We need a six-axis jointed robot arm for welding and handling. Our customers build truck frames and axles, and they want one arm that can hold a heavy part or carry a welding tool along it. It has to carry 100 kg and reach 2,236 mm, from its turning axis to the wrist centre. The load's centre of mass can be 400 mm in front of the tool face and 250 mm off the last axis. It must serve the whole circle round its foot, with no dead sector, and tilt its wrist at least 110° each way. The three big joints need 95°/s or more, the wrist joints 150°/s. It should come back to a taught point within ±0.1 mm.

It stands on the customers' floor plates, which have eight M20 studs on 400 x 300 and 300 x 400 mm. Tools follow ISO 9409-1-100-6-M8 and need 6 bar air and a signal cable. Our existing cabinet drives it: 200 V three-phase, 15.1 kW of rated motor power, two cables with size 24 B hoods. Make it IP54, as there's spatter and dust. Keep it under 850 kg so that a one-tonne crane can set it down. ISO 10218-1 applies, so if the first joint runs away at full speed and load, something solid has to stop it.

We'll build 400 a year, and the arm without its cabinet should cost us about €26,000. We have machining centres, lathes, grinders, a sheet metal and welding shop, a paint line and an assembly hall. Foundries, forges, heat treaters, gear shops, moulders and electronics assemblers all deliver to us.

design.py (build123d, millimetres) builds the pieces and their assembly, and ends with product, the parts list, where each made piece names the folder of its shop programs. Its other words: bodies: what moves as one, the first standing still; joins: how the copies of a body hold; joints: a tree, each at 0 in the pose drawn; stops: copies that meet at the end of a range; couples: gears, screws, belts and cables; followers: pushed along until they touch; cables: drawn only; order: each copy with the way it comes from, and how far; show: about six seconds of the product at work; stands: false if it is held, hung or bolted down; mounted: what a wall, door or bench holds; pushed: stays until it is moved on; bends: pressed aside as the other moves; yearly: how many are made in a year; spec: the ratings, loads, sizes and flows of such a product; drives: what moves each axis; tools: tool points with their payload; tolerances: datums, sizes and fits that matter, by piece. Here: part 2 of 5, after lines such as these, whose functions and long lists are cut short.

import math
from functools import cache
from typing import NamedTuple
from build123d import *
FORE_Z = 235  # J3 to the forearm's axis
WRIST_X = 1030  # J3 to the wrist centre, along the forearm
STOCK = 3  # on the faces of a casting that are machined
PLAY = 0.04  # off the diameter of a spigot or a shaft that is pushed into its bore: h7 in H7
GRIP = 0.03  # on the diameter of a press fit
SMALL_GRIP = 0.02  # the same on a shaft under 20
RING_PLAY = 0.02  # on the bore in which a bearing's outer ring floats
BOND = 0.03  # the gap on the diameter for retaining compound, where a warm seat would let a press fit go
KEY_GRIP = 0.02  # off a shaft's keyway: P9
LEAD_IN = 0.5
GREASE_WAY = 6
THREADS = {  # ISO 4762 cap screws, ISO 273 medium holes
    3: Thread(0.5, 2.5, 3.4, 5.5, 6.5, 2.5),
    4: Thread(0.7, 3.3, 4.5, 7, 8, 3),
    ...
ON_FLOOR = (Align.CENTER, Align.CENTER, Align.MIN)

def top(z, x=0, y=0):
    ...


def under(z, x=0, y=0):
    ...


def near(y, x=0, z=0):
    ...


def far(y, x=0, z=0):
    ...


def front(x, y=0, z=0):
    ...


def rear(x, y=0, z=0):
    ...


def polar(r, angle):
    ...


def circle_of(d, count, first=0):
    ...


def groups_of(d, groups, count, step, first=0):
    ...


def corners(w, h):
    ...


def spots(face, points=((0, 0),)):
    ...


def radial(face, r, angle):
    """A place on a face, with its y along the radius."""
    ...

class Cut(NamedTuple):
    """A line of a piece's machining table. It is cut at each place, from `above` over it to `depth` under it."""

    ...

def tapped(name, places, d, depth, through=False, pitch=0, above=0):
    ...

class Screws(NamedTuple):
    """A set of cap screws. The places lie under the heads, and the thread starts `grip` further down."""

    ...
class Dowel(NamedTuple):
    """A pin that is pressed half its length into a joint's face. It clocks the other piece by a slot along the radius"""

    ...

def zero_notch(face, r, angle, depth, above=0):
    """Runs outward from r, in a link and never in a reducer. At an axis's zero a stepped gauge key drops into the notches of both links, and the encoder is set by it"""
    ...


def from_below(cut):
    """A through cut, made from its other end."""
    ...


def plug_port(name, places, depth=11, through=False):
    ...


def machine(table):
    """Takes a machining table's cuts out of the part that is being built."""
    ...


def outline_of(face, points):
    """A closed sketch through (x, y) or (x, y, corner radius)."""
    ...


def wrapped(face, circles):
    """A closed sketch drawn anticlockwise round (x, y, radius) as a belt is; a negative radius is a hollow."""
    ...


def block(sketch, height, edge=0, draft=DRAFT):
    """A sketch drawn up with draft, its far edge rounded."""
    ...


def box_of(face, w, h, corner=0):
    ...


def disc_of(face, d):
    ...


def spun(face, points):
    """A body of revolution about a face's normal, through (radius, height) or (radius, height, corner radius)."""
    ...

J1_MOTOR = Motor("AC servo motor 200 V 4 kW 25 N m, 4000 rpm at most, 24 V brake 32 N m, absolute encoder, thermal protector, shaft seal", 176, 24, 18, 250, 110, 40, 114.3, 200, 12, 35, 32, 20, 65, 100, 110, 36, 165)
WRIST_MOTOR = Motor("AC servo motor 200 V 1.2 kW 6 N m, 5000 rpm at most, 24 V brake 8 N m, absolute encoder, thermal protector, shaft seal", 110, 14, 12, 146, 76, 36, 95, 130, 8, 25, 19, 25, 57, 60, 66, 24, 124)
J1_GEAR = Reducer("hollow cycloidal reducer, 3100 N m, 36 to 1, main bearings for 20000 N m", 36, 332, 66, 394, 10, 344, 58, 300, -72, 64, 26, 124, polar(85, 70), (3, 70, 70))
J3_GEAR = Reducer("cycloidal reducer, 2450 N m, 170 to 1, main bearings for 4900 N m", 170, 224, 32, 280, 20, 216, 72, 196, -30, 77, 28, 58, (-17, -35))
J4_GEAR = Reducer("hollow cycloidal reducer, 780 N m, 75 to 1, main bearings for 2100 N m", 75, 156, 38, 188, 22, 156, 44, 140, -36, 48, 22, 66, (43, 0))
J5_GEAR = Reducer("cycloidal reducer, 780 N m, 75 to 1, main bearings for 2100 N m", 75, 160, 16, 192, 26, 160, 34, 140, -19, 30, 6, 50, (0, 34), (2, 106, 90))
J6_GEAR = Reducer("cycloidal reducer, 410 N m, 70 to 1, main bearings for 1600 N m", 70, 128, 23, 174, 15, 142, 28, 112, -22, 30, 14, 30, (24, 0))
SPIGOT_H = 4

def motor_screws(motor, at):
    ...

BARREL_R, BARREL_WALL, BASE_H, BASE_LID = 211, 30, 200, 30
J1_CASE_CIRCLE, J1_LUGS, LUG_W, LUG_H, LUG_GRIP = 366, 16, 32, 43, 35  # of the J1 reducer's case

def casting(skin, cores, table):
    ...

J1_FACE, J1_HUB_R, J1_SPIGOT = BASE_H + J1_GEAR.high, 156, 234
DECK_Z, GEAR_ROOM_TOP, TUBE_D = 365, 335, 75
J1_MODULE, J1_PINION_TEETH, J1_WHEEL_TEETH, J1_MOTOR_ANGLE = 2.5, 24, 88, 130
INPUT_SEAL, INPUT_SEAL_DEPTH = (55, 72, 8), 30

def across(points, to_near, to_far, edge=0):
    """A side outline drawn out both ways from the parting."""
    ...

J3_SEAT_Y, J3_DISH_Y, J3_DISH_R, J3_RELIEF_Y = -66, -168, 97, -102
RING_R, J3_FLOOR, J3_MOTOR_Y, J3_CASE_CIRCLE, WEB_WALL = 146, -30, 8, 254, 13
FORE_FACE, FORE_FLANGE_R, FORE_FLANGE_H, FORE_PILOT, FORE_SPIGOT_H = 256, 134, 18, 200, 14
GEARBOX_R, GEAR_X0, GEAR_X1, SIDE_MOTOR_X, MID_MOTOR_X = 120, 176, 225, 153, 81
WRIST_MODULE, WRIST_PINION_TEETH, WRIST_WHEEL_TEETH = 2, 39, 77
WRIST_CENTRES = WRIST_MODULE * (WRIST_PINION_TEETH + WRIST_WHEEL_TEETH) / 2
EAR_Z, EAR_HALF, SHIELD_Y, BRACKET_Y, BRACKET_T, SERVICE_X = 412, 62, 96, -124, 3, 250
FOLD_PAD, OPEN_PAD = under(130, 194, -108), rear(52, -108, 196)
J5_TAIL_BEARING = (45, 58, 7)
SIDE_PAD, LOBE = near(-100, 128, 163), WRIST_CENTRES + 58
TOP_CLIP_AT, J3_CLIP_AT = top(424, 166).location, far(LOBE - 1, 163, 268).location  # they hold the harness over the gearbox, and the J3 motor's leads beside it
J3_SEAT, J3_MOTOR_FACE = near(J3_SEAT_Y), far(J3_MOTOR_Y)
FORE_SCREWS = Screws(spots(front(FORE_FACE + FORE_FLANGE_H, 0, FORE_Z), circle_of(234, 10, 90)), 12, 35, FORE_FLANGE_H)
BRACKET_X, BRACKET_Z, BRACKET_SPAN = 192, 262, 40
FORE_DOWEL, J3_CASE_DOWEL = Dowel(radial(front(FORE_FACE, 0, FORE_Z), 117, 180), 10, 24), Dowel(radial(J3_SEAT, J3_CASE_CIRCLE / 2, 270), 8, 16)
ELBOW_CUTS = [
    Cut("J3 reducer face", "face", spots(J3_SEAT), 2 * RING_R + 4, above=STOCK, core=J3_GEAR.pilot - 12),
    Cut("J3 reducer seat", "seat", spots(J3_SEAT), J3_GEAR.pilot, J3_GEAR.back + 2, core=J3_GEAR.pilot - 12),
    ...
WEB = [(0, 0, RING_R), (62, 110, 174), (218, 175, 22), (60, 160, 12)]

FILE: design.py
@cache
def elbow_skin():
    z, web, lobe, clip = FORE_Z, wrapped(near(0), WEB), LOBE, TOP_CLIP_AT.position
    with BuildSketch(near(0)) as shield:  # carries the web's front wall on past the J3 motor
        add(wrapped(Plane.XY, WEB))
        add(outline_of(Plane.XY, [(124, -26), (196, -94), (300, 0), (300, 190), (200, 190), (202, 110, 100), (172, 40, 100)]), mode=Mode.INTERSECT)
    with BuildPart() as ear:
        add(across([(231, z + 40), (FORE_FACE, z + 40), (FORE_FACE, EAR_Z + 1, 5), (231, EAR_Z + 1, 5)], -125, 125))
        extrude(outline_of(front(220), [(-124, z + 44), (124, z + 44), (EAR_HALF - 2, EAR_Z + 4), (2 - EAR_HALF, EAR_Z + 4)]), amount=50, mode=Mode.INTERSECT)
    with BuildPart() as skin:
        add([block(web, -J3_SEAT_Y - 4, 4), block(web, -J3_MOTOR_Y - STOCK), block(shield.sketch, -SHIELD_Y, 4)])
        add(spun(J3_SEAT.offset(-10), [(0, 0), (RING_R - 1.5, 0), (RING_R - 2, 10 + STOCK), (0, 10 + STOCK)]))
        add(spun(front(0, 0, z), [(0, SIDE_MOTOR_X + 2), (GEARBOX_R - 6, SIDE_MOTOR_X + 8, 14), (GEARBOX_R, 218, 12), (FORE_FLANGE_R + 3, 230, 6), (FORE_FLANGE_R + 3, FORE_FACE + STOCK), (0, FORE_FACE + STOCK)]))
        add(ear.part)
        add(spun(front(0, 0, z + WRIST_CENTRES), [(0, SIDE_MOTOR_X + 10), (55, SIDE_MOTOR_X + 10), (55, 240), (0, 240)]))
        add(across([(SIDE_MOTOR_X - 5, z + 40), (GEAR_X0 + 2, z + 40), (GEAR_X0 + 2, z + lobe, 5), (SIDE_MOTOR_X - 5, z + lobe, 5)], -57, 57, 3))
        add(across([(clip.X - 11, z + lobe - 8), (clip.X + 11, z + lobe - 8), (clip.X + 11, clip.Z + STOCK), (clip.X - 11, clip.Z + STOCK)], -12, 12))  # boss for the top clip
        add(across([(SIDE_MOTOR_X - 7, z - 62, 6), (FORE_FACE - 2, z - 62, 6), (FORE_FACE - 2, z + 62, 6), (SIDE_MOTOR_X - 7, z + 62, 6)], 0, lobe, 4))
        add(across([(MID_MOTOR_X - 4, z - 70), (GEAR_X0, z - 70), (GEAR_X0, z + 57), (MID_MOTOR_X - 4, z + 57, 4)], -58, 58, 3))
        add(across([(BRACKET_X - 22, BRACKET_Z - 36, 6), (BRACKET_X + 20, BRACKET_Z - 36, 6), (BRACKET_X + 20, BRACKET_Z + 36, 6), (BRACKET_X - 22, BRACKET_Z + 36, 6)], BRACKET_Y - STOCK, 0, 2))
        fold, back = FOLD_PAD.origin, OPEN_PAD.origin
        add(block(wrapped(top(fold.Z - STOCK), [(fold.X, fold.Y, 38), (fold.X + 33, -50, 8), (fold.X - 33, -50, 8)]), 62, 24, draft=0))
        add(block(wrapped(front(back.X - STOCK), [(back.Y, back.Z, 38), (-68, back.Z - 30, 9), (-68, back.Z + 28, 9)]), 125, 6, draft=6))
        add(across([(MID_MOTOR_X + 10, back.Z - 30), (GEAR_X0, back.Z - 26), (GEAR_X0, back.Z + 14), (MID_MOTOR_X + 10, back.Z + 18)], -85, 0))
        add(across([(back.X, back.Z - 52), (MID_MOTOR_X + 20, back.Z - 52), (MID_MOTOR_X + 20, back.Z - 19), (back.X, back.Z - 19)], -80, 0))
        add(block(box_of(near(-50, SIDE_PAD.origin.X, SIDE_PAD.origin.Z + 4), 28, 46, 5), -50 - SIDE_PAD.origin.Y + STOCK))
    return skin.part


@cache
def elbow_cores():
    z, wall = FORE_Z, FORE_PILOT / 2 - STOCK
    with BuildPart() as gears:
        add(spun(front(0, 0, z), [(0, MID_MOTOR_X - 45), (20, MID_MOTOR_X - 45), (20, MID_MOTOR_X + 8), (42, MID_MOTOR_X + 24, 4), (42, 146, 4), (20, 158), (20, GEAR_X0), (wall, GEAR_X0, 8), (wall, FORE_FACE + 70), (0, FORE_FACE + 70)]))
        for y, up in ((0, WRIST_CENTRES), (WRIST_CENTRES, 0)):
            add(spun(front(0, y, z + up), [(0, GEAR_X0 - 1), (45, GEAR_X0 - 1), (45, GEAR_X1, 3), (0, GEAR_X1)]))
    bore = spun(near(J3_FLOOR - 1), [(0, 0), (J3_GEAR.pilot / 2 - STOCK - 2, 0, 4), (J3_GEAR.pilot / 2 - STOCK, 70), (0, 70)])
    with BuildPart() as web:
        with BuildSketch(near(50)) as pocket:
            add(outline_of(Plane.XY, [(90, 20), (140, 5), (170, 44), (199, 110), (199, 122), (150, 122), (150, 152), (60, 152), (40, 100)]))
            Circle(RING_R + 1, mode=Mode.SUBTRACT)
            fillet(pocket.vertices(), 4)
        extrude(amount=50 - J3_SEAT_Y - 4 - WEB_WALL)
    hollows = [spun(pad.offset(30), [(0, 0), (10, 0), (10, -30 - deep, 6), (0, -30 - deep)]) for pad, deep in ((FOLD_PAD, 44), (OPEN_PAD, 70))]
    return [gears.part, bore, web.part, *hollows]


def make_elbow_housing():
    return casting(elbow_skin(), elbow_cores(), ELBOW_CUTS)


# ---- Forearm: a cored tube with a flange behind and a bell in front; z is its axis, from the elbow's face
FORE_R, FORE_WALL, BELL_R, BELL_Z, FORE_HUB, FORE_LAND_R = 68, 10, 95, 404, -30, 105
J4_TAIL_BEARING, J4_TAIL_SEAL, J4_BEARING_Z = (50, 80, 16), (55, 72, 8), -26
FOREARM_AT = front(FORE_FACE).location
J4_SEAT = front(FORE_FACE + BELL_Z)
J4_CASE_CIRCLE, BELL_PLUG_ANGLE, BELL_BOSS = 170, 36, 28
J4_CASE_SCREWS = Screws(spots(J4_SEAT.offset(J4_GEAR.flange_h), circle_of(J4_CASE_CIRCLE, 24, 7.5)), 6, 35, J4_GEAR.flange_h)
J4_CASE_DOWEL = Dowel(radial(top(BELL_Z), J4_CASE_CIRCLE / 2, 180), 6, 16)
BELL_PAD, BELL_PLUG = rear(-BELL_R + 1, 21, 352), Rot(0, 0, BELL_PLUG_ANGLE) * rear(-BELL_R - 1, 0, 354).location
FORE_REAR = [(FORE_FLANGE_R + 6, 0), ((FORE_PILOT - PLAY) / 2, 0), ((FORE_PILOT - PLAY) / 2, 1 - FORE_SPIGOT_H), (FORE_PILOT / 2 - 1, -FORE_SPIGOT_H), (50, -FORE_SPIGOT_H), (50, FORE_HUB)]
J4_SEAT_R, J4_SEAT_END = (J4_TAIL_BEARING[1] + BOND) / 2, J4_BEARING_Z + J4_TAIL_BEARING[2]
FORE_REAR_BORE = [(J4_SEAT_R + 1, FORE_HUB), (J4_SEAT_R, FORE_HUB + 1), (J4_SEAT_R, J4_SEAT_END), (J4_TAIL_SEAL[1] / 2, J4_SEAT_END), (J4_TAIL_SEAL[1] / 2, 0), (30, 0), (30, 14)]
FORE_FRONT_BORE = [(J4_GEAR.pilot / 2 + 1, BELL_Z), (J4_GEAR.pilot / 2, BELL_Z - 1), (J4_GEAR.pilot / 2, BELL_Z - J4_GEAR.back - 2), (66, BELL_Z - J4_GEAR.back - 2)]
BULKHEAD_Z, BULKHEAD_T, J4_SEAL_Z = 337, 19, 328  # keeps the J4 reducer's grease out of the tube
FORE_SEAL_BORE = [(J4_TAIL_SEAL[1] / 2 + 1, BULKHEAD_Z), (J4_TAIL_SEAL[1] / 2, BULKHEAD_Z - 1), (J4_TAIL_SEAL[1] / 2, J4_SEAL_Z), (30, J4_SEAL_Z), (30, BULKHEAD_Z - BULKHEAD_T - 1)]
FOREARM_CUTS = [
    from_below(FORE_SCREWS.seen_from(Pos(0, 0, FORE_Z) * FOREARM_AT).holes("flange holes")),
    FORE_DOWEL.seen_from(Pos(0, 0, FORE_Z) * FOREARM_AT).slot("dowel slot"),
    J4_CASE_SCREWS.seen_from(FOREARM_AT).threads("J4 case threads"),
    J4_CASE_DOWEL.hole("J4 case dowel hole"),
    zero_notch(top(BELL_Z), BELL_R - 6, 0, 10),
    Cut("accessory face", "pocket", spots(BELL_PAD, [(-21, 0)]), 72, above=STOCK, length=50, corner=11),
    tapped("accessory threads", spots(BELL_PAD, [(u, v) for u in (-41, -21, -1) for v in (-10, 10)]), 5, 6),
]
BELL_PLUG_CUTS = [Cut("grease spot face", "sink", [BELL_PLUG], 16, above=3), Cut("grease way", "drill", [BELL_PLUG], GREASE_WAY, 32), plug_port("grease port", [BELL_PLUG])]


@cache
def forearm_skin():
    with BuildPart() as skin:
        add(spun(top(0), [(0, FORE_HUB - STOCK), (53, FORE_HUB - STOCK), (53, -FORE_SPIGOT_H - STOCK), (FORE_PILOT / 2 + STOCK, -FORE_SPIGOT_H - STOCK), (FORE_PILOT / 2 + STOCK, -STOCK), (FORE_FLANGE_R, -STOCK),
                              (FORE_FLANGE_R, FORE_FLANGE_H + 1, 4), (FORE_R, FORE_FLANGE_H + 4, 37), (FORE_R, 296, 70), (BELL_R, 350, 50), (BELL_R, BELL_Z + STOCK), (0, BELL_Z + STOCK)]))
        add(block(box_of(rear(-60, 0, 352), 60, 38, 6), BELL_R - 60 + 1, 2))
        add(spun(Plane(BELL_PLUG), [(0, -16), (BELL_BOSS / 2 + 15, -16), (BELL_BOSS / 2, 1), (0, 1)]))
    return skin.part


@cache
def forearm_cores():
    bore, bell = FORE_R - FORE_WALL, J4_GEAR.pilot / 2 - STOCK
    bulkhead = [(bore, BULKHEAD_Z - BULKHEAD_T, 8), (27, BULKHEAD_Z - BULKHEAD_T), (27, BULKHEAD_Z), (bell - 4, BULKHEAD_Z, 8)]
    return [spun(top(0), [(0, FORE_HUB - 50), (27, FORE_HUB - 50), (27, 12), (bore, 12, 10), *bulkhead, (bell, 358, 30), (bell, BELL_Z + 60), (0, BELL_Z + 60)])]


def make_forearm():
    with BuildPart() as forearm:
        add(casting(forearm_skin(), forearm_cores(), FOREARM_CUTS + BELL_PLUG_CUTS))
        add(spun(top(0), [*FORE_REAR, *FORE_REAR_BORE, (0, 14), (0, -50), (FORE_FLANGE_R + 6, -50)]), mode=Mode.SUBTRACT)
        add(spun(top(0), [(BELL_R + 5, BELL_Z), *FORE_FRONT_BORE, (0, FORE_FRONT_BORE[-1][1]), (0, BELL_Z + 10), (BELL_R + 5, BELL_Z + 10)]), mode=Mode.SUBTRACT)
        add(spun(top(0), [*FORE_SEAL_BORE, (0, FORE_SEAL_BORE[-1][1]), (0, BULKHEAD_Z)]), mode=Mode.SUBTRACT)
        add(spun(top(FORE_FLANGE_H), [(FORE_LAND_R, 0), (FORE_FLANGE_R + 5, 0), (FORE_FLANGE_R + 5, 8), (FORE_LAND_R - 8, 8)]), mode=Mode.SUBTRACT)
    return forearm.part


# ---- Wrist housing: neck and barrel, parted on z = 0; the origin is the wrist centre
NECK_R, NECK_END, NECK_PILOT, NECK_PILOT_L, BARREL_HALF, WRIST_NOSE, WRIST_BORE = 51, -295, 100, 30, 53, 48, 80
J5_HEAD_BEARING, J5_HEAD_X, SUPPORT_BEARING, SUPPORT_SEAL = (35, 55, 10), -69, (55, 80, 13), (55, 80, 6)
# With J5 at 90 degrees the support bearing takes a share of J4's torque: 4.6 kN at the rated 721 N m and 11.5 kN at the peak, against a static rating of 14 kN.
SUPPORT_Y, SUPPORT_R, NECK_CIRCLE, NECK_DOWEL, NECK_DOWEL_IN = 39, 48, 76, (10, 24), 14
SUPPORT_FACE = SUPPORT_Y + SUPPORT_BEARING[2] + SUPPORT_SEAL[2]
CHEEK_NEAR, CHEEK_R, WRIST_BARREL_R, J5_HEADS_SUNK = -72, 103, 68, 2
J5_SEAT = near(CHEEK_NEAR)
NECK_POINTS = circle_of(NECK_CIRCLE, 12)  # two dowels and ten screws
NECK_DOWEL_POINTS = NECK_POINTS[::6]
NECK_SCREWS = Screws(spots(rear(NECK_END - 20), [p for p in NECK_POINTS if p not in NECK_DOWEL_POINTS]), 10, 40, 20)
J5_OUT_SCREWS = Screws(spots(J5_SEAT.offset(J5_GEAR.high - J5_HEADS_SUNK), groups_of(106, 2, 5, 20, 90)), 10, 65, J5_GEAR.high - J5_HEADS_SUNK - J5_GEAR.low)
J5_DOWEL = Dowel(radial(near(-BARREL_HALF), 56, 205) * Rot(0, 180, 0), 8, 20)  # pressed into the reducer, as the tilting body must pass this face
WRIST_PLUG_AT = under(2 - NECK_R, -58).location  # J5's grease leaves here
WRIST_CUTS = [
    Cut("neck end", "pocket", spots(rear(NECK_END)), 2 * NECK_R + 12, above=STOCK, core=46),
    Cut("neck pilot", "spigot", spots(rear(NECK_END)), NECK_PILOT + 40, NECK_PILOT_L + 2, core=NECK_PILOT - PLAY),
    NECK_SCREWS.threads("neck threads"),
    Cut("dowel holes", "ream", spots(rear(NECK_END), NECK_DOWEL_POINTS), NECK_DOWEL[0], NECK_DOWEL_IN),
    Cut("J5 output face", "face", spots(near(-BARREL_HALF)), 150, above=STOCK, core=WRIST_BORE - 8),
    Cut("J5 output seat", "seat", spots(near(-BARREL_HALF)), WRIST_BORE, 36, core=WRIST_BORE - 8),
    J5_OUT_SCREWS.threads("J5 output threads"),
    J5_DOWEL.slot("J5 dowel slot"),
    zero_notch(near(-NECK_R), CHEEK_R - 5, 180, 2, 1),
    Cut("support face", "pocket", spots(far(SUPPORT_FACE)), 110, above=STOCK, core=70),
    Cut("support bearing seat", "seat", spots(far(SUPPORT_FACE)), SUPPORT_BEARING[1] + BOND, SUPPORT_FACE - SUPPORT_Y, core=70),
    Cut("window face", "pocket", spots(front(WRIST_NOSE)), 100, above=WRIST_BARREL_R - WRIST_NOSE + 2, core=WRIST_BORE - 8),
    Cut("window seat", "seat", spots(front(WRIST_NOSE)), WRIST_BORE, 24, core=WRIST_BORE - 8),
    Cut("J5 shaft bearing seat", "seat", spots(front(J5_HEAD_X)), J5_HEAD_BEARING[1] + BOND, J5_HEAD_BEARING[2], core=46),
    Cut("grease spot face", "sink", [WRIST_PLUG_AT], 14, above=3),
    plug_port("grease port", [WRIST_PLUG_AT], NECK_R - 2 - WRIST_BORE / 2, True),
]


@cache
def wrist_skin():
    with BuildPart() as skin:
        add(spun(front(0), [(0, NECK_END - STOCK), (NECK_R + 1.5, NECK_END - STOCK), (NECK_R + 1.5, NECK_END + NECK_PILOT_L - 2), (NECK_R, NECK_END + NECK_PILOT_L + 1), (NECK_R, -20), (47, 20), (47, WRIST_NOSE + STOCK), (0, WRIST_NOSE + STOCK)]))
        add(spun(far(0), [(0, -BARREL_HALF - STOCK), (WRIST_BARREL_R, -BARREL_HALF - STOCK), (WRIST_BARREL_R, -22, 20), (SUPPORT_R, 36, 30), (SUPPORT_R, SUPPORT_FACE + STOCK), (0, SUPPORT_FACE + STOCK)]))
    return skin.part


@cache
def wrist_cores():
    r = WRIST_BORE / 2
    with BuildPart() as room:
        add(spun(front(0), [(0, NECK_END - 45), (24, NECK_END - 45), (24, NECK_END + 30), (r, NECK_END + 50, 8), (r, J5_HEAD_X - 39, 8), (24, J5_HEAD_X - 20), (24, J5_HEAD_X), (r, J5_HEAD_X, 4), (r, 25), (r - STOCK, 29), (r - STOCK, WRIST_NOSE + 45), (0, WRIST_NOSE + 45)]))
        add(spun(far(0), [(0, -BARREL_HALF - 40), (r - STOCK, -BARREL_HALF - 40), (r - STOCK, 10), (36, 30), (36, BARREL_HALF + 40), (0, BARREL_HALF + 40)]))
    return [room.part]


def make_wrist_housing():
    return casting(wrist_skin(), wrist_cores(), WRIST_CUTS)


# ---- Tilting body: two cheeks and the J6 nose, parted on y = 0; x points to the tool
FORK_HALF, CHEEK_FAR, GEAR_CHEEK_R, GEAR_FLOOR, GEAR_COVER_T, RELIEF_Y, RELIEF_D = 55, 94, 61, 66, 8, SUPPORT_FACE + 1, 2 * SUPPORT_R + 8
BUTTRESS_X, BUTTRESS_HALF, BUTTRESS_Y = 83, 44, -34  # thickens the near cheek between its eye and the nose
J5_CASE_PLAY = 0.2  # the support bearing centres the tilting body; the J5 reducer's case finds its place in the eye, and is then screwed tight
NOSE_R, NOSE_X, J6_CASE_CIRCLE, SPUR_MODULE, SPUR_TEETH = 87, 162, 158, 2, 26
SPUR_CENTRES = SPUR_MODULE * SPUR_TEETH
MITRE_X = 2 * SPUR_CENTRES
CARTRIDGE_D, CARTRIDGE_FLANGE_H, CARTRIDGE_POINTS, CARTRIDGE_FLOOR = 55, 5, corners(34, 63), 13
IDLER_SPIGOT, IDLER_POINTS, MITRE_ROOM_X = (16, 4), [(0, -34), (0, 34)], 112.5
J6_SEAT = front(NOSE_X)
J5_COVER_POINTS = [polar(88, 180 + side * angle) for side in (1, -1) for angle in (*range(18, 103, 12), 150, 162)]
J5_CASE_SCREWS = Screws(spots(J5_SEAT.offset(J5_GEAR.flange_h + 10), J5_COVER_POINTS), 6, 50, J5_GEAR.flange_h + 10)
J6_CASE_SCREWS = Screws(spots(J6_SEAT.offset(J6_GEAR.flange_h), groups_of(J6_CASE_CIRCLE, 4, 4, 9, 45)), 6, 25, J6_GEAR.flange_h)
J6_CASE_DOWEL = Dowel(radial(J6_SEAT, J6_CASE_CIRCLE / 2, 90), 6, 16)
CARTRIDGE_SCREWS = Screws([p for x, points in ((0, CARTRIDGE_POINTS), (MITRE_X, CARTRIDGE_POINTS), (SPUR_CENTRES, IDLER_POINTS)) for p in spots(far(GEAR_FLOOR + CARTRIDGE_FLANGE_H, x), points)], 5, 12, CARTRIDGE_FLANGE_H)
GEAR_COVER_POINTS = [(-50, 0)] + [(x, side * z) for x, z in ((-14, 50), (55, 53), (124, 54)) for side in (1, -1)]
GEAR_COVER_SCREWS = Screws(spots(far(CHEEK_FAR + 3), GEAR_COVER_POINTS), 5, 12, 3)
TILT_PLUG = near(CHEEK_NEAR + 2, 119).location
TILT_CUTS = [
    Cut("J5 reducer face", "face", spots(J5_SEAT), 204, above=STOCK, core=J5_GEAR.pilot - 8),
    Cut("J5 reducer seat", "seat", spots(J5_SEAT), J5_GEAR.pilot + J5_CASE_PLAY, -CHEEK_NEAR - FORK_HALF + 1, core=J5_GEAR.pilot - 8),
    Cut("relief for the wrist housing", "pocket", spots(near(RELIEF_Y)), RELIEF_D, above=RELIEF_Y - FORK_HALF + 1),
    zero_notch(J5_SEAT, CHEEK_R - 5, 180, -CHEEK_NEAR - FORK_HALF + 1, 1),
    J5_CASE_SCREWS.threads("J5 case threads", through=-CHEEK_NEAR - FORK_HALF),
    Cut("grease spot face", "sink", [TILT_PLUG], 13, above=2),
    Cut("grease way", "drill", [TILT_PLUG], GREASE_WAY, 48),
    plug_port("grease port", [TILT_PLUG]),
    Cut("gear cover face", "face", spots(far(CHEEK_FAR, 42)), 290, above=STOCK, length=150),
    Cut("gear room", "pocket", spots(far(CHEEK_FAR, MITRE_X / 2 - 2)), MITRE_X + 72, CHEEK_FAR - GEAR_FLOOR, length=88, corner=22),
    Cut("J5 cartridge seat", "seat", spots(far(GEAR_FLOOR)), CARTRIDGE_D, GEAR_FLOOR - FORK_HALF + 1),
    Cut("J6 cartridge seat", "seat", spots(far(GEAR_FLOOR, MITRE_X)), CARTRIDGE_D, GEAR_FLOOR - CARTRIDGE_FLOOR),
    Cut("room for the gear screw", "pocket", spots(far(CARTRIDGE_FLOOR, MITRE_X)), 20, 4),
    Cut("idler pin seat", "seat", spots(far(GEAR_FLOOR, SPUR_CENTRES)), *IDLER_SPIGOT),
    CARTRIDGE_SCREWS.threads("cartridge threads", through=GEAR_FLOOR - FORK_HALF),
    GEAR_COVER_SCREWS.threads("gear cover threads"),
    Cut("J6 reducer face", "face", spots(J6_SEAT), 2 * NOSE_R + 8, above=2 * STOCK, core=J6_GEAR.pilot - 8),
    Cut("J6 reducer seat", "seat", spots(J6_SEAT), J6_GEAR.pilot, J6_GEAR.back + 0.5),
    Cut("mitre room", "pocket", spots(front(NOSE_X - J6_GEAR.back - 0.5)), 56, NOSE_X - J6_GEAR.back - 0.5 - MITRE_ROOM_X),
    J6_CASE_SCREWS.threads("J6 case threads"),
    J6_CASE_DOWEL.hole("J6 case dowel hole"),
    zero_notch(J6_SEAT, NOSE_R - 6, 0, 8),
]


def gear_cheek(face, inset=0):
    return wrapped(face, [(0, 0, GEAR_CHEEK_R - inset), (124, -43, 22 - inset), (124, 43, 22 - inset)])


@cache
def tilt_skin():
    with BuildSketch(near(RELIEF_Y)) as mouth:  # opens the relief behind, where the wrist housing comes in
        with Locations((-SUPPORT_R, 0)):
            Rectangle(RELIEF_D - 32, RELIEF_D - 2)
        Circle(RELIEF_D / 2 - STOCK, mode=Mode.SUBTRACT)
    with BuildPart() as skin:
        add(block(outline_of(near(-FORK_HALF - 2), [(BUTTRESS_X, -BUTTRESS_HALF, 6), (116, -BUTTRESS_HALF - 10), (116, BUTTRESS_HALF + 10), (BUTTRESS_X, BUTTRESS_HALF, 6)]), -FORK_HALF - 2 - BUTTRESS_Y, 3))
        add(block(wrapped(near(-FORK_HALF), [(0, 0, CHEEK_R), (80, -58, 45), (138, -66, 8), (138, 66, 8), (80, 58, 45)]), -CHEEK_NEAR - FORK_HALF - 1, 3))
        add(spun(near(CHEEK_NEAR + 5), [(0, 0), (98, 0), (97, 5 + STOCK), (0, 5 + STOCK)]))
        add(block(gear_cheek(near(FORK_HALF)), FORK_HALF - CHEEK_FAR - STOCK))
        extrude(mouth.sketch, amount=RELIEF_Y - FORK_HALF + 1, mode=Mode.SUBTRACT)
        add(across([(112, -62, 4), (144, -62), (144, 62), (112, 62, 4)], -FORK_HALF - 4, FORK_HALF + 4))
        add(spun(front(0), [(0, 126), (NOSE_R - 13, 126), (NOSE_R, 140, 6), (NOSE_R, NOSE_X + STOCK), (0, NOSE_X + STOCK)]))
        add(spun(far(0, MITRE_X), [(0, 1), (24, 1), (31, 9), (33, 16), (33, FORK_HALF + 4), (0, FORK_HALF + 4)]))
        add(spun(front(MITRE_ROOM_X), [(0, -8), (32, -8, 4), (42, 3), (0, 3)]))  # the back wall of the mitre room
        for side in (1, -1):  # gussets under the gear cheek
            add(block(outline_of(top(side * 55 - 4), [(62, FORK_HALF + 2), (114, FORK_HALF + 2), (114, FORK_HALF - 17)]), 8, draft=0))
    return skin.part


@cache
def tilt_cores():
    r = J6_GEAR.pilot / 2 - STOCK
    nose = spun(front(0), [(0, 118), (24, 118, 5), (24, 142), (r, 142, 3), (r, NOSE_X + 45), (0, NOSE_X + 45)])
    eye = spun(near(0), [(0, FORK_HALF - 5), (J5_GEAR.pilot / 2 - STOCK, FORK_HALF - 5), (J5_GEAR.pilot / 2 - STOCK - 1, -CHEEK_NEAR + 30), (0, -CHEEK_NEAR + 30)])
    return [nose, eye]


def make_tilting_body():
    return casting(tilt_skin(), tilt_cores(), TILT_CUTS)


# ---- Turned pieces: z is the axis
class Turned(NamedTuple):
    """The outside and the bore as (radius, height), both rising; grooves as (diameter, from, to)."""

    outside: list
    bore: list = []
    grooves: list = []

    def section(self):
        """The half section, anticlockwise, with a lead-in on each square outside corner."""
        bore = self.bore or [(0, self.outside[0][1]), (0, self.outside[-1][1])]
        loop = [Vector(p) for p in self.outside + bore[::-1]]
        loop = [p for p, following in zip(loop, loop[1:] + loop[:1]) if (following - p).length > 1e-6]
        section = []
        for before, p, after in zip(loop[-1:] + loop, loop, loop[1:] + loop[:1]):
            come, go = (p - before).normalized(), (after - p).normalized()
            square = come.cross(go).Z > 0.999 and come.X * come.Y == 0
            if p.X and square and min((p - before).length, (after - p).length) > 1.5 * LEAD_IN:
                section += [p - come * LEAD_IN, p + go * LEAD_IN]
            else:
                section.append(p)
        return [(round(p.X, 4), round(p.Y, 4)) for p in section]


def stepped(start, *steps):
    """A contour from `start`, in which each (diameter, height) runs on to that height."""
    heights = [start] + [to for _, to in steps]
    return [(d / 2, z) for (d, to), since in zip(steps, heights) for z in (since, to)]


def turn(shape):
    """Adds a turned shape to the part that is being built."""
    add(spun(top(0), shape.section()))
    for d, low, high in shape.grooves:
        add(ring(d, d + 20, low, high), mode=Mode.SUBTRACT)


def ring(inner, outer, low, high):
    return spun(top(0), stepped(low, (outer, high)) + stepped(high, (inner, low)))


# ---- Standard parts
class Key(NamedTuple):  # DIN 6885 A
    width: float
    height: float
    length: float
    in_shaft: float
    in_hub: float


class Circlip(NamedTuple):  # DIN 471
    shaft: float
    thick: float
    groove: float
    slot: float
    lug: float
    back: float


BIG_KEY, MOTOR_KEY, SLEEVE_KEY, SMALL_KEY = Key(10, 8, 32, 5, 3.3), Key(6, 6, 28, 3.5, 2.8), Key(6, 6, 20, 3.5, 2.8), Key(5, 5, 16, 3, 2.3)
TUBE_KEY, WHEEL_KEY = Key(8, 5, 20, 3.1, 2), Key(6, 4, 25, 2.5, 1.6)  # the low form of DIN 6885-3, for the tubes' thin walls
CIRCLIP_15, CIRCLIP_35, CIRCLIP_50 = Circlip(15, 1, 14.3, 1.1, 3.6, 2.2), Circlip(35, 1.5, 33, 1.6, 5.6, 3.9), Circlip(50, 2, 47, 2.15, 6.9, 5.1)
SMALL_BEARING = (15, 28, 7)
WASHER_6, WASHER_8, WASHER_20 = (6.4, 18, 1.6), (8.4, 40, 3), (21, 37, 3)
SHIM_T = 1  # DIN 988; each mitre gear's is chosen by measure, to set its backlash. A J5 mitre has a second under its circlip, and the two always add up to 2
SMALL_SHIM, BIG_SHIM = (15, 21, SHIM_T), (35, 45, SHIM_T)
PLUG_D, PLUG_L = 10, 8


def keyway(key, d, z, name="keyway"):
    return Cut(name, "keyway", spots(front(d / 2, 0, z)), key.width - KEY_GRIP, key.in_shaft, 0.5, key.length)


def key_in(cut):
    return cut.places[0] * Pos(0, 0, -cut.depth) * Rot(0, 0, 90)


def broach(key, bore, low, high):
    """Takes a hub's keyway out of the part that is being built."""
    add(block(box_of(top(low, (bore / 2 + key.in_hub) / 2), bore / 2 + key.in_hub, key.width), high - low, draft=0), mode=Mode.SUBTRACT)


def hexagon(face, across_flats):
    with BuildSketch(face) as sketch:
        RegularPolygon(across_flats / 2, 6, major_radius=False)
    return sketch.sketch


@cache
def make_cap_screw(d, length):
    head = THREADS[d].head / 2
    with BuildPart() as screw:
        add(spun(top(0), [(0, -length), (0.45 * d, -length), (d / 2, -length + 0.05 * d), (d / 2, 0), (head, 0), (head, 0.9 * d), (head - 0.1 * d, d), (0, d)]))
        extrude(hexagon(top(d), THREADS[d].key), amount=-0.55 * d, mode=Mode.SUBTRACT)
    return screw.part


@cache
def make_set_screw(d, length):
    with BuildPart() as screw:
        add(spun(top(0), [(0, -length), (d / 2 - 0.6, -length), (d / 2, 0.6 - length), (d / 2, 0), (0, 0)]))
        extrude(hexagon(top(0), d / 2), amount=-0.55 * d, mode=Mode.SUBTRACT)
    return screw.part


@cache
def make_dowel(d, length):
    with BuildPart() as dowel:
        Cylinder(d / 2, length, align=ON_FLOOR)
        chamfer(dowel.faces().filter_by(Axis.Z).edges(), d / 10)
    return dowel.part


@cache
def make_washer(size):
    with BuildPart() as washer:
        add(ring(size[0], size[1], 0, size[2]))
    return washer.part


@cache
def make_nut(d, across_flats, height):
    with BuildPart() as nut:
        extrude(hexagon(top(0), across_flats), amount=height)
        Hole(d / 2)
    return nut.part


@cache
def make_grease_plug():
    with BuildPart() as plug:
        turn(Turned(stepped(-PLUG_L, (PLUG_D, 0))))
        extrude(hexagon(top(0), PLUG_D / 2), amount=-PLUG_L / 2, mode=Mode.SUBTRACT)
    return plug.part


@cache
def make_key(key):
    with BuildPart() as piece:
        with BuildSketch():
            SlotOverall(key.length, key.width)
        extrude(amount=key.height)
        chamfer(piece.faces().filter_by(Axis.Z).edges(), 0.3)
    return piece.part


@cache
def make_circlip(clip):
    inner, lug_x = clip.groove / 2, clip.lug
    with BuildPart() as piece:
        with BuildSketch():
            with Locations((0, 0.2 * clip.back)):
                Circle(inner + 0.8 * clip.back)
            with Locations((0, -inner)):
                Rectangle(3 * lug_x, 2 * clip.lug)
            Circle(inner + clip.lug, mode=Mode.INTERSECT)
            Circle(inner, mode=Mode.SUBTRACT)
            Rectangle(lug_x, clip.shaft, align=(Align.CENTER, Align.MAX), mode=Mode.SUBTRACT)
            with Locations((-lug_x, 1 - inner - clip.lug / 2), (lug_x, 1 - inner - clip.lug / 2)):
                Circle(min(1.25, clip.lug / 4), mode=Mode.SUBTRACT)
        extrude(amount=clip.thick)
    return piece.part


def make_o_ring(bore, cord):
    with BuildPart() as piece:
        Torus((bore + cord) / 2, cord / 2)
    return piece.part


RACEWAY = 1.2  # on the diameter; the balls are drawn as a rib of the outer ring


def inner_ring_d(size):
    return size[0] + 0.32 * (size[1] - size[0])


@cache
def make_inner_ring(size):
    d, width = inner_ring_d(size), size[2]
    with BuildPart() as piece:
        turn(Turned(stepped(0, (d, 0.3 * width), (d - RACEWAY, 0.7 * width), (d, width)), stepped(0, (size[0] - 0.01, width))))  # ISO 492, at the low limit
    return piece.part


@cache
def make_outer_ring(size):
    """With the balls and their seals."""
    _, outer, width = size
    land, lip = outer - inner_ring_d(size) + size[0], inner_ring_d(size) + 0.1
    with BuildPart() as piece:
        turn(Turned(stepped(0, (outer, width)), stepped(0, (land, 0.3), (lip, 0.3 * width + 0.05), (lip - RACEWAY, 0.7 * width - 0.05), (lip, width - 0.3), (land, width))))
    return piece.part


@cache
def make_open_ring(size):
    """An outer ring without its balls."""
    with BuildPart() as piece:
        turn(Turned(stepped(0, (size[1], size[2])), stepped(0, (size[1] - inner_ring_d(size) + size[0], size[2]))))
    return piece.part


@cache
def make_ball_cage(size):
    return make_washer((inner_ring_d(size) + 0.05, size[1] - inner_ring_d(size) + size[0] - 0.05, size[2]))


@cache
def make_seal(size):
    """DIN 3760 A, as fitted; the lip looks along +z, to the grease."""
    r, outer, w = size[0] / 2, size[1] / 2, size[2]
    with BuildPart() as seal:
        add(spun(top(0), [(outer - 0.5, 0), (outer, 0.7), (outer, w - 0.7), (outer - 0.5, w), (outer - 1.8, w), (outer - 2, 0.28 * w), (r + 0.3 * w, 0.28 * w), (r + 0.36 * w, 0.9 * w), (r + 0.2 * w, 0.92 * w), (r, 0.75 * w), (r, 0.68 * w), (r + 0.2 * w, 0.28 * w), (r + 0.22 * w, 0)]))
    return seal.part


# ---- Motors, part by part
MOTOR_BEARING_W, MOTOR_WALL, SOCKET_H, ENCODER_PLUG = 10, 7, 20, 20
PLUG_THREAD_L = 10


def stator_span(motor):
    return -motor.flange - 4 - 1.4 * motor.stack, -motor.flange - 4


def journal_d(motor):
    return 5 * (motor.shaft // 5 + 1) + 5 * (motor.shaft < 20)


def motor_bearings(motor):
    return [Pos(0, 0, z) for z in (-1 - MOTOR_BEARING_W, 1 - motor.length)]


def power_socket(motor):
    return front(motor.side / 2 + SOCKET_H, 0, -motor.socket).location


def encoder_socket(motor):
    return front(motor.cap / 2 + SOCKET_H - 4, 0, -motor.length - motor.cap_l / 2).location

def motor_keyway(motor):
    key = BIG_KEY if motor.shaft > 30 else MOTOR_KEY
    return keyway(key, motor.shaft, motor.reach - 2 - key.length / 2)


def end_screw(face, d, length, grip):
    return Screws(spots(face.offset(grip)), d, length, grip)


def rotor_screw(motor, grip):
    return end_screw(top(motor.reach), 8, grip + 15, grip)


@cache
def make_motor_case(motor):
    back, bearing = -motor.length, 2 * journal_d(motor)
    screws = motor_screws(motor, Location())
    with BuildPart() as case:
        extrude(box_of(top(0), motor.side, motor.side, 10), amount=-motor.flange)
        with BuildSketch(top(-motor.flange)) as body:
            Rectangle(motor.side, motor.side)
            chamfer(body.vertices(), motor.corner)
            with Locations(*circle_of(motor.circle, 4, 45)):
                Circle(THREADS[motor.screw].head / 2 + 2, mode=Mode.SUBTRACT)
        extrude(amount=motor.flange - motor.length)
        turn(Turned(stepped(-2, (motor.spigot - PLAY, SPIGOT_H))))
        add(block(box_of(under(back), motor.cap, motor.cap, motor.cap / 6), motor.cap_l, 4))
        for socket, d in ((power_socket(motor), motor.plug), (encoder_socket(motor), ENCODER_PLUG)):
            extrude(disc_of(Plane(socket), d - 6), amount=-SOCKET_H)
            extrude(box_of(Plane(socket).offset(-PLUG_THREAD_L - 3), d + 2, d + 2, 3), amount=-SOCKET_H + PLUG_THREAD_L + 1)
        if motor is J1_MOTOR:  # the brake's terminal box, under the power plug
            x, z = motor.side / 2, motor.plug / 2 + 3 - motor.socket
            extrude(outline_of(near(0), [(x - 2, z), (x + 50, z, 3), (x + 24, z + 40, 10), (x - 2, z + 40)]), amount=motor.plug / 2, both=True)
        room = stepped(back - motor.cap_l + 4, (motor.cap - 14, back), (bearing, back + MOTOR_BEARING_W + 2), (motor.side - 2 * MOTOR_WALL, -motor.flange - 2), (bearing, -1), (journal_d(motor) + 0.1, SPIGOT_H))
        add(spun(top(0), [(0, room[0][1]), *room, (0, SPIGOT_H)]), mode=Mode.SUBTRACT)
        machine([screws.holes("flange holes")])
    return case.part


@cache
def make_motor_stator(motor):
    low, high = stator_span(motor)
    head, outer = 0.2 * motor.stack, motor.side - 2 * MOTOR_WALL
    with BuildPart() as stator:
        turn(Turned(stepped(low, (outer - 10, low + head), (outer, high - head), (outer - 10, high)), stepped(low, (motor.rotor + 8, low + head), (motor.rotor + 1.6, high - head), (motor.rotor + 8, high))))
    return stator.part


@cache
def make_motor_rotor(motor):
    low, high = stator_span(motor)
    head, journal = 0.2 * motor.stack, journal_d(motor)
    with BuildPart() as rotor:
        turn(Turned(stepped(-motor.length - 20, (10, -motor.length), (journal, low + head), (motor.rotor, high - head), (journal, motor.shoulder), (motor.shaft, motor.reach))))
        machine([motor_keyway(motor)] + [rotor_screw(motor, 5).threads("end thread")] * (motor.shaft > 30))
    return rotor.part


@cache
def make_motor_brake(motor):
    with BuildPart() as brake:
        turn(Turned(stepped(MOTOR_BEARING_W + 2 - motor.length, (0.72 * motor.side, stator_span(motor)[0] - 3)), stepped(MOTOR_BEARING_W + 2 - motor.length, (journal_d(motor) + 1, stator_span(motor)[0] - 3))))
    return brake.part


@cache
def make_motor_encoder(motor):
    low = -motor.length - 26
    with BuildPart() as encoder:
        turn(Turned(stepped(low, (56, -motor.length - 4), (motor.cap - 14, -motor.length)), stepped(low, (0, low + 5), (10.1, -motor.length))))
    return encoder.part


@cache
def make_motor_bearing(motor):
    with BuildPart() as bearing:
        turn(Turned(stepped(0, (2 * journal_d(motor), MOTOR_BEARING_W)), stepped(0, (journal_d(motor) + 0.06, MOTOR_BEARING_W))))
    return bearing.part


@cache
def make_plug(d, length, angled=True):
    """A keyed circular plug with coupling nut and cable clamp; z = 0 is the socket's mouth."""
    outlet = plug_outlet(d, length, angled)
    with BuildPart() as plug:
        turn(Turned(stepped(-PLUG_THREAD_L, (d + 2, 8), (d - 4, length - angled * d), (d - 2 * (not angled), length)), stepped(-PLUG_THREAD_L, (d - 6, 0), (0, length))))
        if angled:
            add(spun(Plane(outlet), [(0, -1.2 * d), *stepped(-1.2 * d, (d - 8, -d / 3), (d - 4, 0)), (0, 0)]))
    return plug.part


def plug_outlet(d, length, angled=True):
    return front(1.2 * d, 0, length - d / 2).location if angled else Pos(0, 0, length)


# ---- Reducers, part by part; their teeth and pins are left out
LIP_SQUEEZE = 0.16


class Inside(NamedTuple):
    seat: float  # diameter of the main bearings on the carrier
    race: float  # and in the case
    bearings: tuple
    width: float
    seal: float
    seal_w: float
    discs: tuple
    disc_w: float
    cranks: list
    crank_d: float


@cache
def inside_of(gear):
    wall, height = min(gear.pilot, gear.nose) - gear.carrier, gear.high - gear.low
    seat, seal_w, width = gear.carrier - 9, round(0.07 * height), round(0.12 * height)
    low, high = max(gear.low, -gear.back) + seal_w + 1, gear.high - gear.head - width
    disc_w = (high - low - width - 3) / 2
    count, _, first = gear.posts
    return Inside(seat, gear.carrier + round(0.45 * wall), (low, high), width, gear.nose_h - seal_w if gear.nose_h < gear.high else -gear.back, seal_w,
                  (low + width + 1, high - 1 - disc_w), disc_w, circle_of((seat + gear.bore) / 2, count, first + 180 / count), round((seat - gear.bore) / 5))


def centre_gear(gear, seat, way=1):
    """The steps of a reducer's input round its gear, which lies between the carrier's two flanges."""
    inside = inside_of(gear)
    low, high = sorted(seat + way * z for z in (inside.bearings[0] + inside.width + 0.1, inside.bearings[1] - 0.1))
    return (gear.bore - 0.1, low), (gear.bore + 6, high)


def posts_of(gear, face, room=0):
    count, span, first = gear.posts
    outer, inner = inside_of(gear).seat / 2 + room, (gear.bore + inside_of(gear).seat) / 4 - room
    with BuildSketch(face) as sketch:
        for k in range(count):
            a, b, middle = (first + 360 * k / count + way * (span / 2 + room) for way in (-1, 1, 0))
            with BuildLine():
                ThreePointArc(*(polar(outer, angle) for angle in (a, middle, b)))
                Line(polar(outer, b), polar(inner, b))
                ThreePointArc(*(polar(inner, angle) for angle in (b, middle, a)))
                Line(polar(inner, a), polar(outer, a))
            make_face()
    return sketch.sketch


def make_reducer_case(gear, screws, cuts, start=0):
    inside = inside_of(gear)
    low, high = inside.bearings
    with BuildPart() as case:
        turn(Turned(stepped(-gear.back, (gear.pilot - PLAY, 0), (gear.flange, gear.flange_h), (gear.nose - PLAY, gear.nose_h)),
                    stepped(-gear.back, (inside.race, low + inside.width), (gear.carrier + 0.2, high), (inside.race, gear.nose_h))))
        if screws.grip - start > gear.flange_h:  # the screws stand in lugs
            with BuildSketch(top(gear.flange_h)):
                with PolarLocations(gear.nose / 2, len(screws.places)):
                    Rectangle(2 * LUG_W, LUG_W)
                Circle(gear.flange / 2, mode=Mode.INTERSECT)
                Circle(gear.nose / 2 - 2, mode=Mode.SUBTRACT)
            extrude(amount=LUG_H - gear.flange_h)
            machine([screws.sinks("counterbores", LUG_H)])
        machine([screws.holes("case holes", start), *cuts])
    return case.part


def make_reducer_carrier(gear, cuts, hollow=True):
    inside = inside_of(gear)
    low, high = inside.bearings
    with BuildPart() as carrier:
        turn(Turned(stepped(gear.low, (gear.carrier, low), (inside.seat, low + inside.width)), stepped(gear.low, (gear.bore, low + inside.width))))
        extrude(posts_of(gear, top(low + inside.width)), amount=high - low - inside.width)
        turn(Turned(stepped(high, (inside.seat, high + inside.width), (gear.carrier - PLAY, gear.high)), stepped(high, (gear.bore, gear.high - 6), (gear.bore * hollow, gear.high))))
        for at in inside.cranks:
            extrude(disc_of(top(low, *at), 0.7 * inside.crank_d), amount=high + inside.width - low, mode=Mode.SUBTRACT)
        if gear is J1_GEAR:
            turn(Turned(stepped(gear.high - 1, (J1_SPIGOT - PLAY, gear.high + 6)), stepped(gear.high - 1, (gear.bore, gear.high + 6))))
            turn(Turned(stepped(gear.low, (gear.bore + 2, J1_FLOOR)), stepped(gear.low, (TUBE_SEAL[1], TUBE_SEAL_Z + TUBE_SEAL[2]), (J1_WHEEL_BORE, J1_FLOOR))))
        if gear is J5_GEAR:
            turn(Turned(stepped(gear.low - SPIGOT_H, (WRIST_BORE - PLAY, gear.low + 1)), stepped(gear.low - SPIGOT_H, (gear.bore, gear.low + 1))))
        start, end = low + inside.width if gear is J1_GEAR else gear.low - SPIGOT_H, high if gear is J4_GEAR else gear.high + 6  # these two let their grease out through the case
        extrude(disc_of(top(start, *gear.way), GREASE_WAY), amount=end - start, mode=Mode.SUBTRACT)
        machine(cuts)
    return carrier.part


@cache
def make_main_bearing(gear):
    inside = inside_of(gear)
    with BuildPart() as bearing:
        turn(Turned(stepped(0, (inside.race, inside.width - 0.05)), stepped(0, (inside.seat + 0.06, inside.width - 0.05))))
    return bearing.part


@cache
def make_reducer_seal(gear):
    """Its lip is drawn free, and so stands into the carrier."""
    inside = inside_of(gear)
    size = (gear.carrier - LIP_SQUEEZE * (inside.race - gear.carrier), inside.race, inside.seal_w)
    return make_seal(size) if inside.race - gear.carrier > 12 else make_washer(size)


@cache
def make_cycloid_disc(gear):
    inside = inside_of(gear)
    with BuildPart() as disc:
        with BuildSketch():
            Circle(gear.carrier / 2 - 1)
            Circle(gear.bore / 2 + 4, mode=Mode.SUBTRACT)
            add(posts_of(gear, Plane.XY, 1.5), mode=Mode.SUBTRACT)
            with Locations(*inside.cranks):
                Circle(inside.crank_d / 2, mode=Mode.SUBTRACT)
            with Locations(gear.way):
                Circle(GREASE_WAY / 2, mode=Mode.SUBTRACT)
        extrude(amount=inside.disc_w)
    return disc.part


@cache
def make_crank(gear):
    inside = inside_of(gear)
    low, high = inside.bearings
    with BuildPart() as crank:
        turn(Turned(stepped(low, (0.7 * inside.crank_d, low + inside.width), (inside.crank_d, high), (0.7 * inside.crank_d, high + inside.width))))
    return crank.part


# ---- Gears: 20 degree involutes, a tooth and the keyway on +x
# They run at up to 18 m/s, and are drawn finished. The teeth are cut with stock. After hardening the bore is ground true to the pitch circle,
# and a gear shop takes the stock off: it power-hones the spur flanks to ISO 1328 grade 6, Ra 0.4, and laps the mitres in marked pairs.
PRESSURE_ANGLE, BACKLASH = 20, 0.05  # backlash of each gear, in modules
HONE_STOCK, LAP_STOCK = 0.015, 0.01  # on each flank, in modules; a spur pair leaves the hob with 0.04 modules of backlash


class Gear(NamedTuple):
    module: float
    teeth: int
    low: float
    high: float
    blank: Turned
    bore: float
    key: Key = None
    cuts: list = []


def tip_d(module, teeth):
    return module * (teeth + 2)


def gap_flank(module, teeth):
    """Root, foot, middle and tip of one flank of a gap that lies on +x."""
    pitch, alpha = module * teeth / 2, math.radians(PRESSURE_ANGLE)
    base, root, tip = pitch * math.cos(alpha), pitch - 1.25 * module, pitch + 1.05 * module

    def half_gap(r):
        pressure = math.acos(min(1, base / r))
        return math.degrees((math.pi / 2 + BACKLASH) / teeth + math.tan(pressure) - pressure - math.tan(alpha) + alpha)

    foot = max(root + 0.35 * module, base)
    return [polar(root, half_gap(foot) - math.degrees(0.36 * module / root)), *(polar(r, half_gap(r)) for r in (foot, (foot + tip) / 2, tip))]


def gap_of(face, module, teeth):
    upper = gap_flank(module, teeth)
    lower = [(x, -y) for x, y in upper]
    with BuildSketch(face) as gap:
        with BuildLine():
            for root, *flank in (upper, lower):
                curve = ThreePointArc(*flank)
                TangentArc(flank[0], root, tangent=-(curve % 0))
            Line(upper[0], lower[0])
            Polyline(upper[-1], (upper[-1][0] + module, 0), lower[-1])
        make_face()
    return gap.sketch


def spur_gear(gear):
    with BuildPart() as piece:
        turn(gear.blank)
        with BuildSketch(top(gear.low - 1)):
            with PolarLocations(0, gear.teeth, 180 / gear.teeth):
                add(gap_of(Plane.XY, gear.module, gear.teeth))
        extrude(amount=gear.high - gear.low + 2, mode=Mode.SUBTRACT)
        if gear.key:
            broach(gear.key, gear.bore, gear.blank.bore[0][1], gear.blank.bore[-1][1])
        machine(gear.cuts)
    return piece.part


def hubbed(module, teeth, bore, key, start, end, low, high, hub, cuts=()):
    """A gear whose teeth lie from low to high, with a hub on one side."""
    steps = [(hub, low)] * (start < low) + [(tip_d(module, teeth), high)] + [(hub, end)] * (end > high)
    return Gear(module, teeth, low, high, Turned(stepped(start, *steps), stepped(start, (bore, end))), bore, key, list(cuts))


def set_screw_hole(hub, bore, z):
    return tapped("set screw thread", spots(far(hub / 2, 0, z)), 6, (hub - bore) / 2, through=True, above=0.5)


def set_screw_at(bore, z, length):
    return far(bore / 2 + length - 0.04, 0, z).location


# J1: a pinion on the motor, and a wheel on the reducer's hollow input
J1_INPUT_D, J1_INPUT_TOP, J1_WHEEL_LOW, J1_WHEEL_HIGH, J1_WHEEL_BORE, TUBE_SEAL = 120, 300, 297, 328, 80, (TUBE_D, 95, 10)
# The carrier closes in under the input, and holds the seal that shuts the grease bath against the cable tube; the three turn as one
TUBE_SEAL_Z, J1_FLOOR = J1_GEAR.low + 2, J1_GEAR.low + 15
J1_WHEEL_SCREWS = Screws(spots(top(J1_WHEEL_HIGH - 9), circle_of(100, 8, 22.5)), 8, 35, J1_WHEEL_HIGH - 9 - J1_INPUT_TOP)
J1_PINION_END = J1_MOTOR.reach + 2
J1_PINION = hubbed(J1_MODULE, J1_PINION_TEETH, J1_MOTOR.shaft, BIG_KEY, J1_MOTOR.shoulder, J1_PINION_END, J1_PINION_END - 32, J1_PINION_END, 50)
J1_WHEEL = Gear(J1_MODULE, J1_WHEEL_TEETH, J1_WHEEL_LOW, J1_WHEEL_HIGH,
                Turned(stepped(J1_WHEEL_LOW, (tip_d(J1_MODULE, J1_WHEEL_TEETH), J1_WHEEL_HIGH)), stepped(J1_WHEEL_LOW, (J1_INPUT_D, J1_INPUT_TOP), (J1_WHEEL_BORE, J1_WHEEL_HIGH))),
                J1_INPUT_D, None, [J1_WHEEL_SCREWS.sinks("counterbores", 9), J1_WHEEL_SCREWS.holes("screw holes")])
TUBE_LOW, TUBE_HIGH, TUBE_BORE, TUBE_COLLAR, BUSH_SEAT, BUSH_T, TRUNK_BUSHES, SLEEVE_BUSHES = 124, 373, 64, 84, 69, 8, 3, 2
TUBE_CONE, TUBE_TRACK = [(TUBE_D / 2 - 2, TUBE_LOW)], (TUBE_LOW + 7, TUBE_LOW + 28)  # the cone leads the seal's lip on to its seat
CABLE_TUBE = Turned(TUBE_CONE + stepped(TUBE_TRACK[0], (TUBE_D, TUBE_TRACK[1]), (TUBE_D + 1.5, GEAR_ROOM_TOP - 5), (TUBE_COLLAR, GEAR_ROOM_TOP + 1), (TUBE_D + 3 * GRIP, TUBE_HIGH)),
                    stepped(TUBE_LOW, (TUBE_BORE, TUBE_HIGH - TRUNK_BUSHES * BUSH_T), (BUSH_SEAT, TUBE_HIGH)))
INPUT_D, INPUT_GRIP = INPUT_SEAL[0], 25


def make_j1_pinion():
    return spur_gear(J1_PINION)


def make_j1_wheel():
    return spur_gear(J1_WHEEL)


def make_cable_tube():
    with BuildPart() as tube:
        turn(CABLE_TUBE)
    return tube.part


def make_j1_input():
    low = BASE_H + J1_FLOOR + 1
    with BuildPart() as shaft:
        turn(Turned(stepped(low, *centre_gear(J1_GEAR, BASE_H), (J1_GEAR.bore - 0.1, BASE_H + J1_GEAR.high), (J1_INPUT_D - PLAY, J1_INPUT_TOP)), stepped(low, (J1_WHEEL_BORE, J1_INPUT_TOP))))
        machine([J1_WHEEL_SCREWS.threads("wheel threads")])
    return shaft.part


def make_input_gear(motor, length):
    """Comes with the J2 or J3 reducer, and is screwed to the motor's shaft."""
    seat, tip = motor.reach + INPUT_GRIP, motor.shoulder + length
    with BuildPart() as shaft:
        turn(Turned(stepped(motor.shoulder, (INPUT_D, tip - 7)) + [(INPUT_D / 2 - 2.5, tip)], stepped(motor.shoulder, (motor.shaft, motor.reach + 2), (THREADS[8].clear, seat), (THREADS[8].sink + 2, tip))))
        broach(BIG_KEY, motor.shaft, motor.shoulder, motor.reach + 2)
    return shaft.part


# ---- Wrist train: three shafts, one in another. Along the forearm z counts from J3
# The J4 wheel, mitres and cheek gears are pressed on at the bench, so that the reversing torque has no play; their keys bear the peaks as well.
# The J5 wheel stays in the elbow on a bearing of its own. The J5 shaft plugs into it on a greased key, so the wrist comes off forward with both inner shafts.
WHEEL_W, PINION_W, PINION_L, PINION_HUB, PINION_SET = 16, 20, 44, 38, 27
J5_WHEEL_X, J5_WHEEL_END, J4_WHEEL_X, J4_BEARING_X = GEAR_X0 + 4, GEAR_X0 + 22, GEAR_X0 + 30, FORE_FACE + J4_BEARING_Z
J4_INPUT_X, J4_TUBE_END, J4_TUBE_D, J4_TUBE_BORE = 596, 626, 56, 41
J4_NOSE_D, J4_NOSE_END, O_RING, O_RING_X, O_RING_GROOVE = 48, 636, (44, 2), 632, (44.8, 2.7)  # the O-ring shuts the way along the J4 shaft's key
J5_TUBE_X, J5_TUBE_D, J5_TUBE_BORE, J5_TAIL_D, J6_SHAFT_D, SLEEVE_D, SLEEVE_L, SLEEVE_SET = 164, 39, 25, 34, 20, 34, 56, 16
J5_BODY_D, J5_TRACK_D, J5_TRACK = 37, 38, (680, 725)  # under both collar seals: induction-hardened, and plunge-ground to Ra 0.4
STEADY_BEARING, STEADY_X = (17, 26, 5), 835  # as far from the front as the J5 shaft's bore can be honed
WRIST_PINION = hubbed(WRIST_MODULE, WRIST_PINION_TEETH, WRIST_MOTOR.shaft, MOTOR_KEY, 0, PINION_L, 0, PINION_W, PINION_HUB, [set_screw_hole(PINION_HUB, WRIST_MOTOR.shaft, PINION_SET)])
J5_HUB_X = GEAR_X0 - J5_TAIL_BEARING[2] - 1
J5_WHEEL = Gear(WRIST_MODULE, WRIST_WHEEL_TEETH, J5_WHEEL_X, J5_WHEEL_END,
                Turned(stepped(J5_HUB_X, (J5_TAIL_BEARING[0], GEAR_X0), (J5_TAIL_BEARING[0] + 4, J5_WHEEL_X), (tip_d(WRIST_MODULE, WRIST_WHEEL_TEETH), J5_WHEEL_END)), stepped(J5_HUB_X, (J5_TAIL_D, J5_WHEEL_END))),
                J5_TAIL_D, WHEEL_KEY)
J4_WHEEL = hubbed(WRIST_MODULE, WRIST_WHEEL_TEETH, J4_TAIL_BEARING[0] - GRIP, TUBE_KEY, J4_WHEEL_X, J4_BEARING_X, J4_WHEEL_X, J4_WHEEL_X + WHEEL_W, 62)
SLEEVE = Turned(stepped(0, (SLEEVE_D, SLEEVE_L)), stepped(0, (WRIST_MOTOR.shaft, SLEEVE_L)))
SLEEVE_CUTS = [set_screw_hole(SLEEVE_D, WRIST_MOTOR.shaft, SLEEVE_SET)]


# Mitre gears, and all that turns with them, have their origin where the axes cross; they lie toward -z.
class Mitre(NamedTuple):
    teeth: int
    face: float
    shaft: float
    front: float
    back: float
    hub: float
    seat: float
    key: Key

    @property
    def bore(self):
        return self.shaft - (GRIP if self.shaft > 20 else SMALL_GRIP)

    @property
    def shim(self):
        return self.seat - SHIM_T

    @property
    def circlip(self):
        return self.front + SHIM_T


MITRE_MODULE = 3
SHAFT_MITRE = Mitre(24, 11, J5_HEAD_BEARING[0], -39, -44, 48, J5_HEAD_X + SHIM_T, TUBE_KEY)  # its long hub takes the key past the J6 shaft's bearing
INPUT_MITRE = SHAFT_MITRE._replace(front=-33, seat=-55)
SMALL_MITRE = Mitre(16, 10, SMALL_BEARING[0], -19, -28, 26, -37, SMALL_KEY)
SMALL_SEAT_D = SMALL_BEARING[1] + BOND
SMALL_SHOULDER, SMALL_END = SMALL_MITRE.shim - SMALL_BEARING[2], SMALL_MITRE.front - 0.5
CIRCLIP_LAND = 4.5
SPUR_SEAT, SPUR_W, IDLER_W = GEAR_FLOOR + CARTRIDGE_FLANGE_H, 18, 12
SPUR_HIGH = -SPUR_SEAT - SHIM_T
SPUR = hubbed(SPUR_MODULE, SPUR_TEETH, SMALL_BEARING[0] - SMALL_GRIP, SMALL_KEY, SPUR_HIGH - SPUR_W, SPUR_HIGH, SPUR_HIGH - SPUR_W, SPUR_HIGH, 0)
IDLER_HIGH = SPUR_HIGH - 1
IDLER_LOW, IDLER_SEAT = IDLER_HIGH - IDLER_W, IDLER_HIGH - 2.5
IDLER = Gear(SPUR_MODULE, SPUR_TEETH, IDLER_LOW, IDLER_HIGH, Turned(stepped(IDLER_LOW, (tip_d(SPUR_MODULE, SPUR_TEETH), IDLER_HIGH)), stepped(IDLER_LOW, (SMALL_SEAT_D, IDLER_SEAT), (25, IDLER_HIGH))), SMALL_SEAT_D)


def mitre_keyway(mitre, z=0):
    return keyway(mitre.key, mitre.shaft, z + mitre.seat + 1 + mitre.key.length / 2, "mitre keyway")


def washer_screw(face):
    """Holds a gear on the end of its shaft, which stops 0.5 short."""
    return end_screw(face, 6, 12, WASHER_6[2] + 0.5)


def groove_before(clip, z):
    return clip.groove, z - clip.slot, z


def groove_after(clip, z):
    return clip.groove, z, z + clip.slot


J4_SEAL_X = J4_BEARING_X + J4_TAIL_BEARING[2]
SEAL_LEAD = 3  # the length of a cone that leads a seal's lip up a step
J4_WAIST_D, J4_WAIST = 54, (FORE_FACE + 2, FORE_FACE + J4_SEAL_Z - 4)  # between the two seal tracks; it passes the rear seal without touching the lip
J4_HARD = (J4_SEAL_X + SEAL_LEAD, J4_INPUT_X - SEAL_LEAD)  # one pass of the induction coil hardens both tracks; the shaft is then straightened, and they are plunge-ground to Ra 0.4
J4_TUBE = Turned([*stepped(J4_WHEEL_X - 6, (J4_TAIL_BEARING[0], J4_SEAL_X)), (J4_TAIL_SEAL[0] / 2 - 1, J4_SEAL_X), *stepped(J4_HARD[0], (J4_TAIL_SEAL[0], J4_WAIST[0])),
                  *stepped(J4_WAIST[0] + SEAL_LEAD, (J4_WAIST_D, J4_WAIST[1] - SEAL_LEAD)), *stepped(J4_WAIST[1], (J4_TAIL_SEAL[0], J4_HARD[1])),
                  (J4_TAIL_SEAL[0] / 2 - 1, J4_INPUT_X), *stepped(J4_INPUT_X, (J4_TAIL_BEARING[0] - PLAY, J4_TUBE_END - 1), (J4_NOSE_D - 2 * PLAY, J4_NOSE_END))],
                 stepped(J4_WHEEL_X - 6, (J4_TUBE_BORE, J4_NOSE_END)), [groove_before(CIRCLIP_50, J4_WHEEL_X), (O_RING_GROOVE[0], *(O_RING_X + side * O_RING_GROOVE[1] / 2 for side in (-1, 1)))])
J4_TUBE_CUTS = [keyway(TUBE_KEY, J4_TAIL_BEARING[0], J4_WHEEL_X + 12, "wheel keyway"), keyway(TUBE_KEY, J4_TAIL_BEARING[0], J4_INPUT_X + 15, "reducer keyway")]
J5_TUBE_END, J5_CONE = WRIST_X + SHAFT_MITRE.circlip + CIRCLIP_LAND, (J5_WHEEL_END + 3, J5_WHEEL_END + 9)  # cones lead the seals' lips on; the wheel's key lies below them
STEADY_SEAT = (STEADY_BEARING[1] + RING_PLAY, STEADY_X - 4, WRIST_X + SMALL_SHOULDER)  # the steady bearing slides in along it
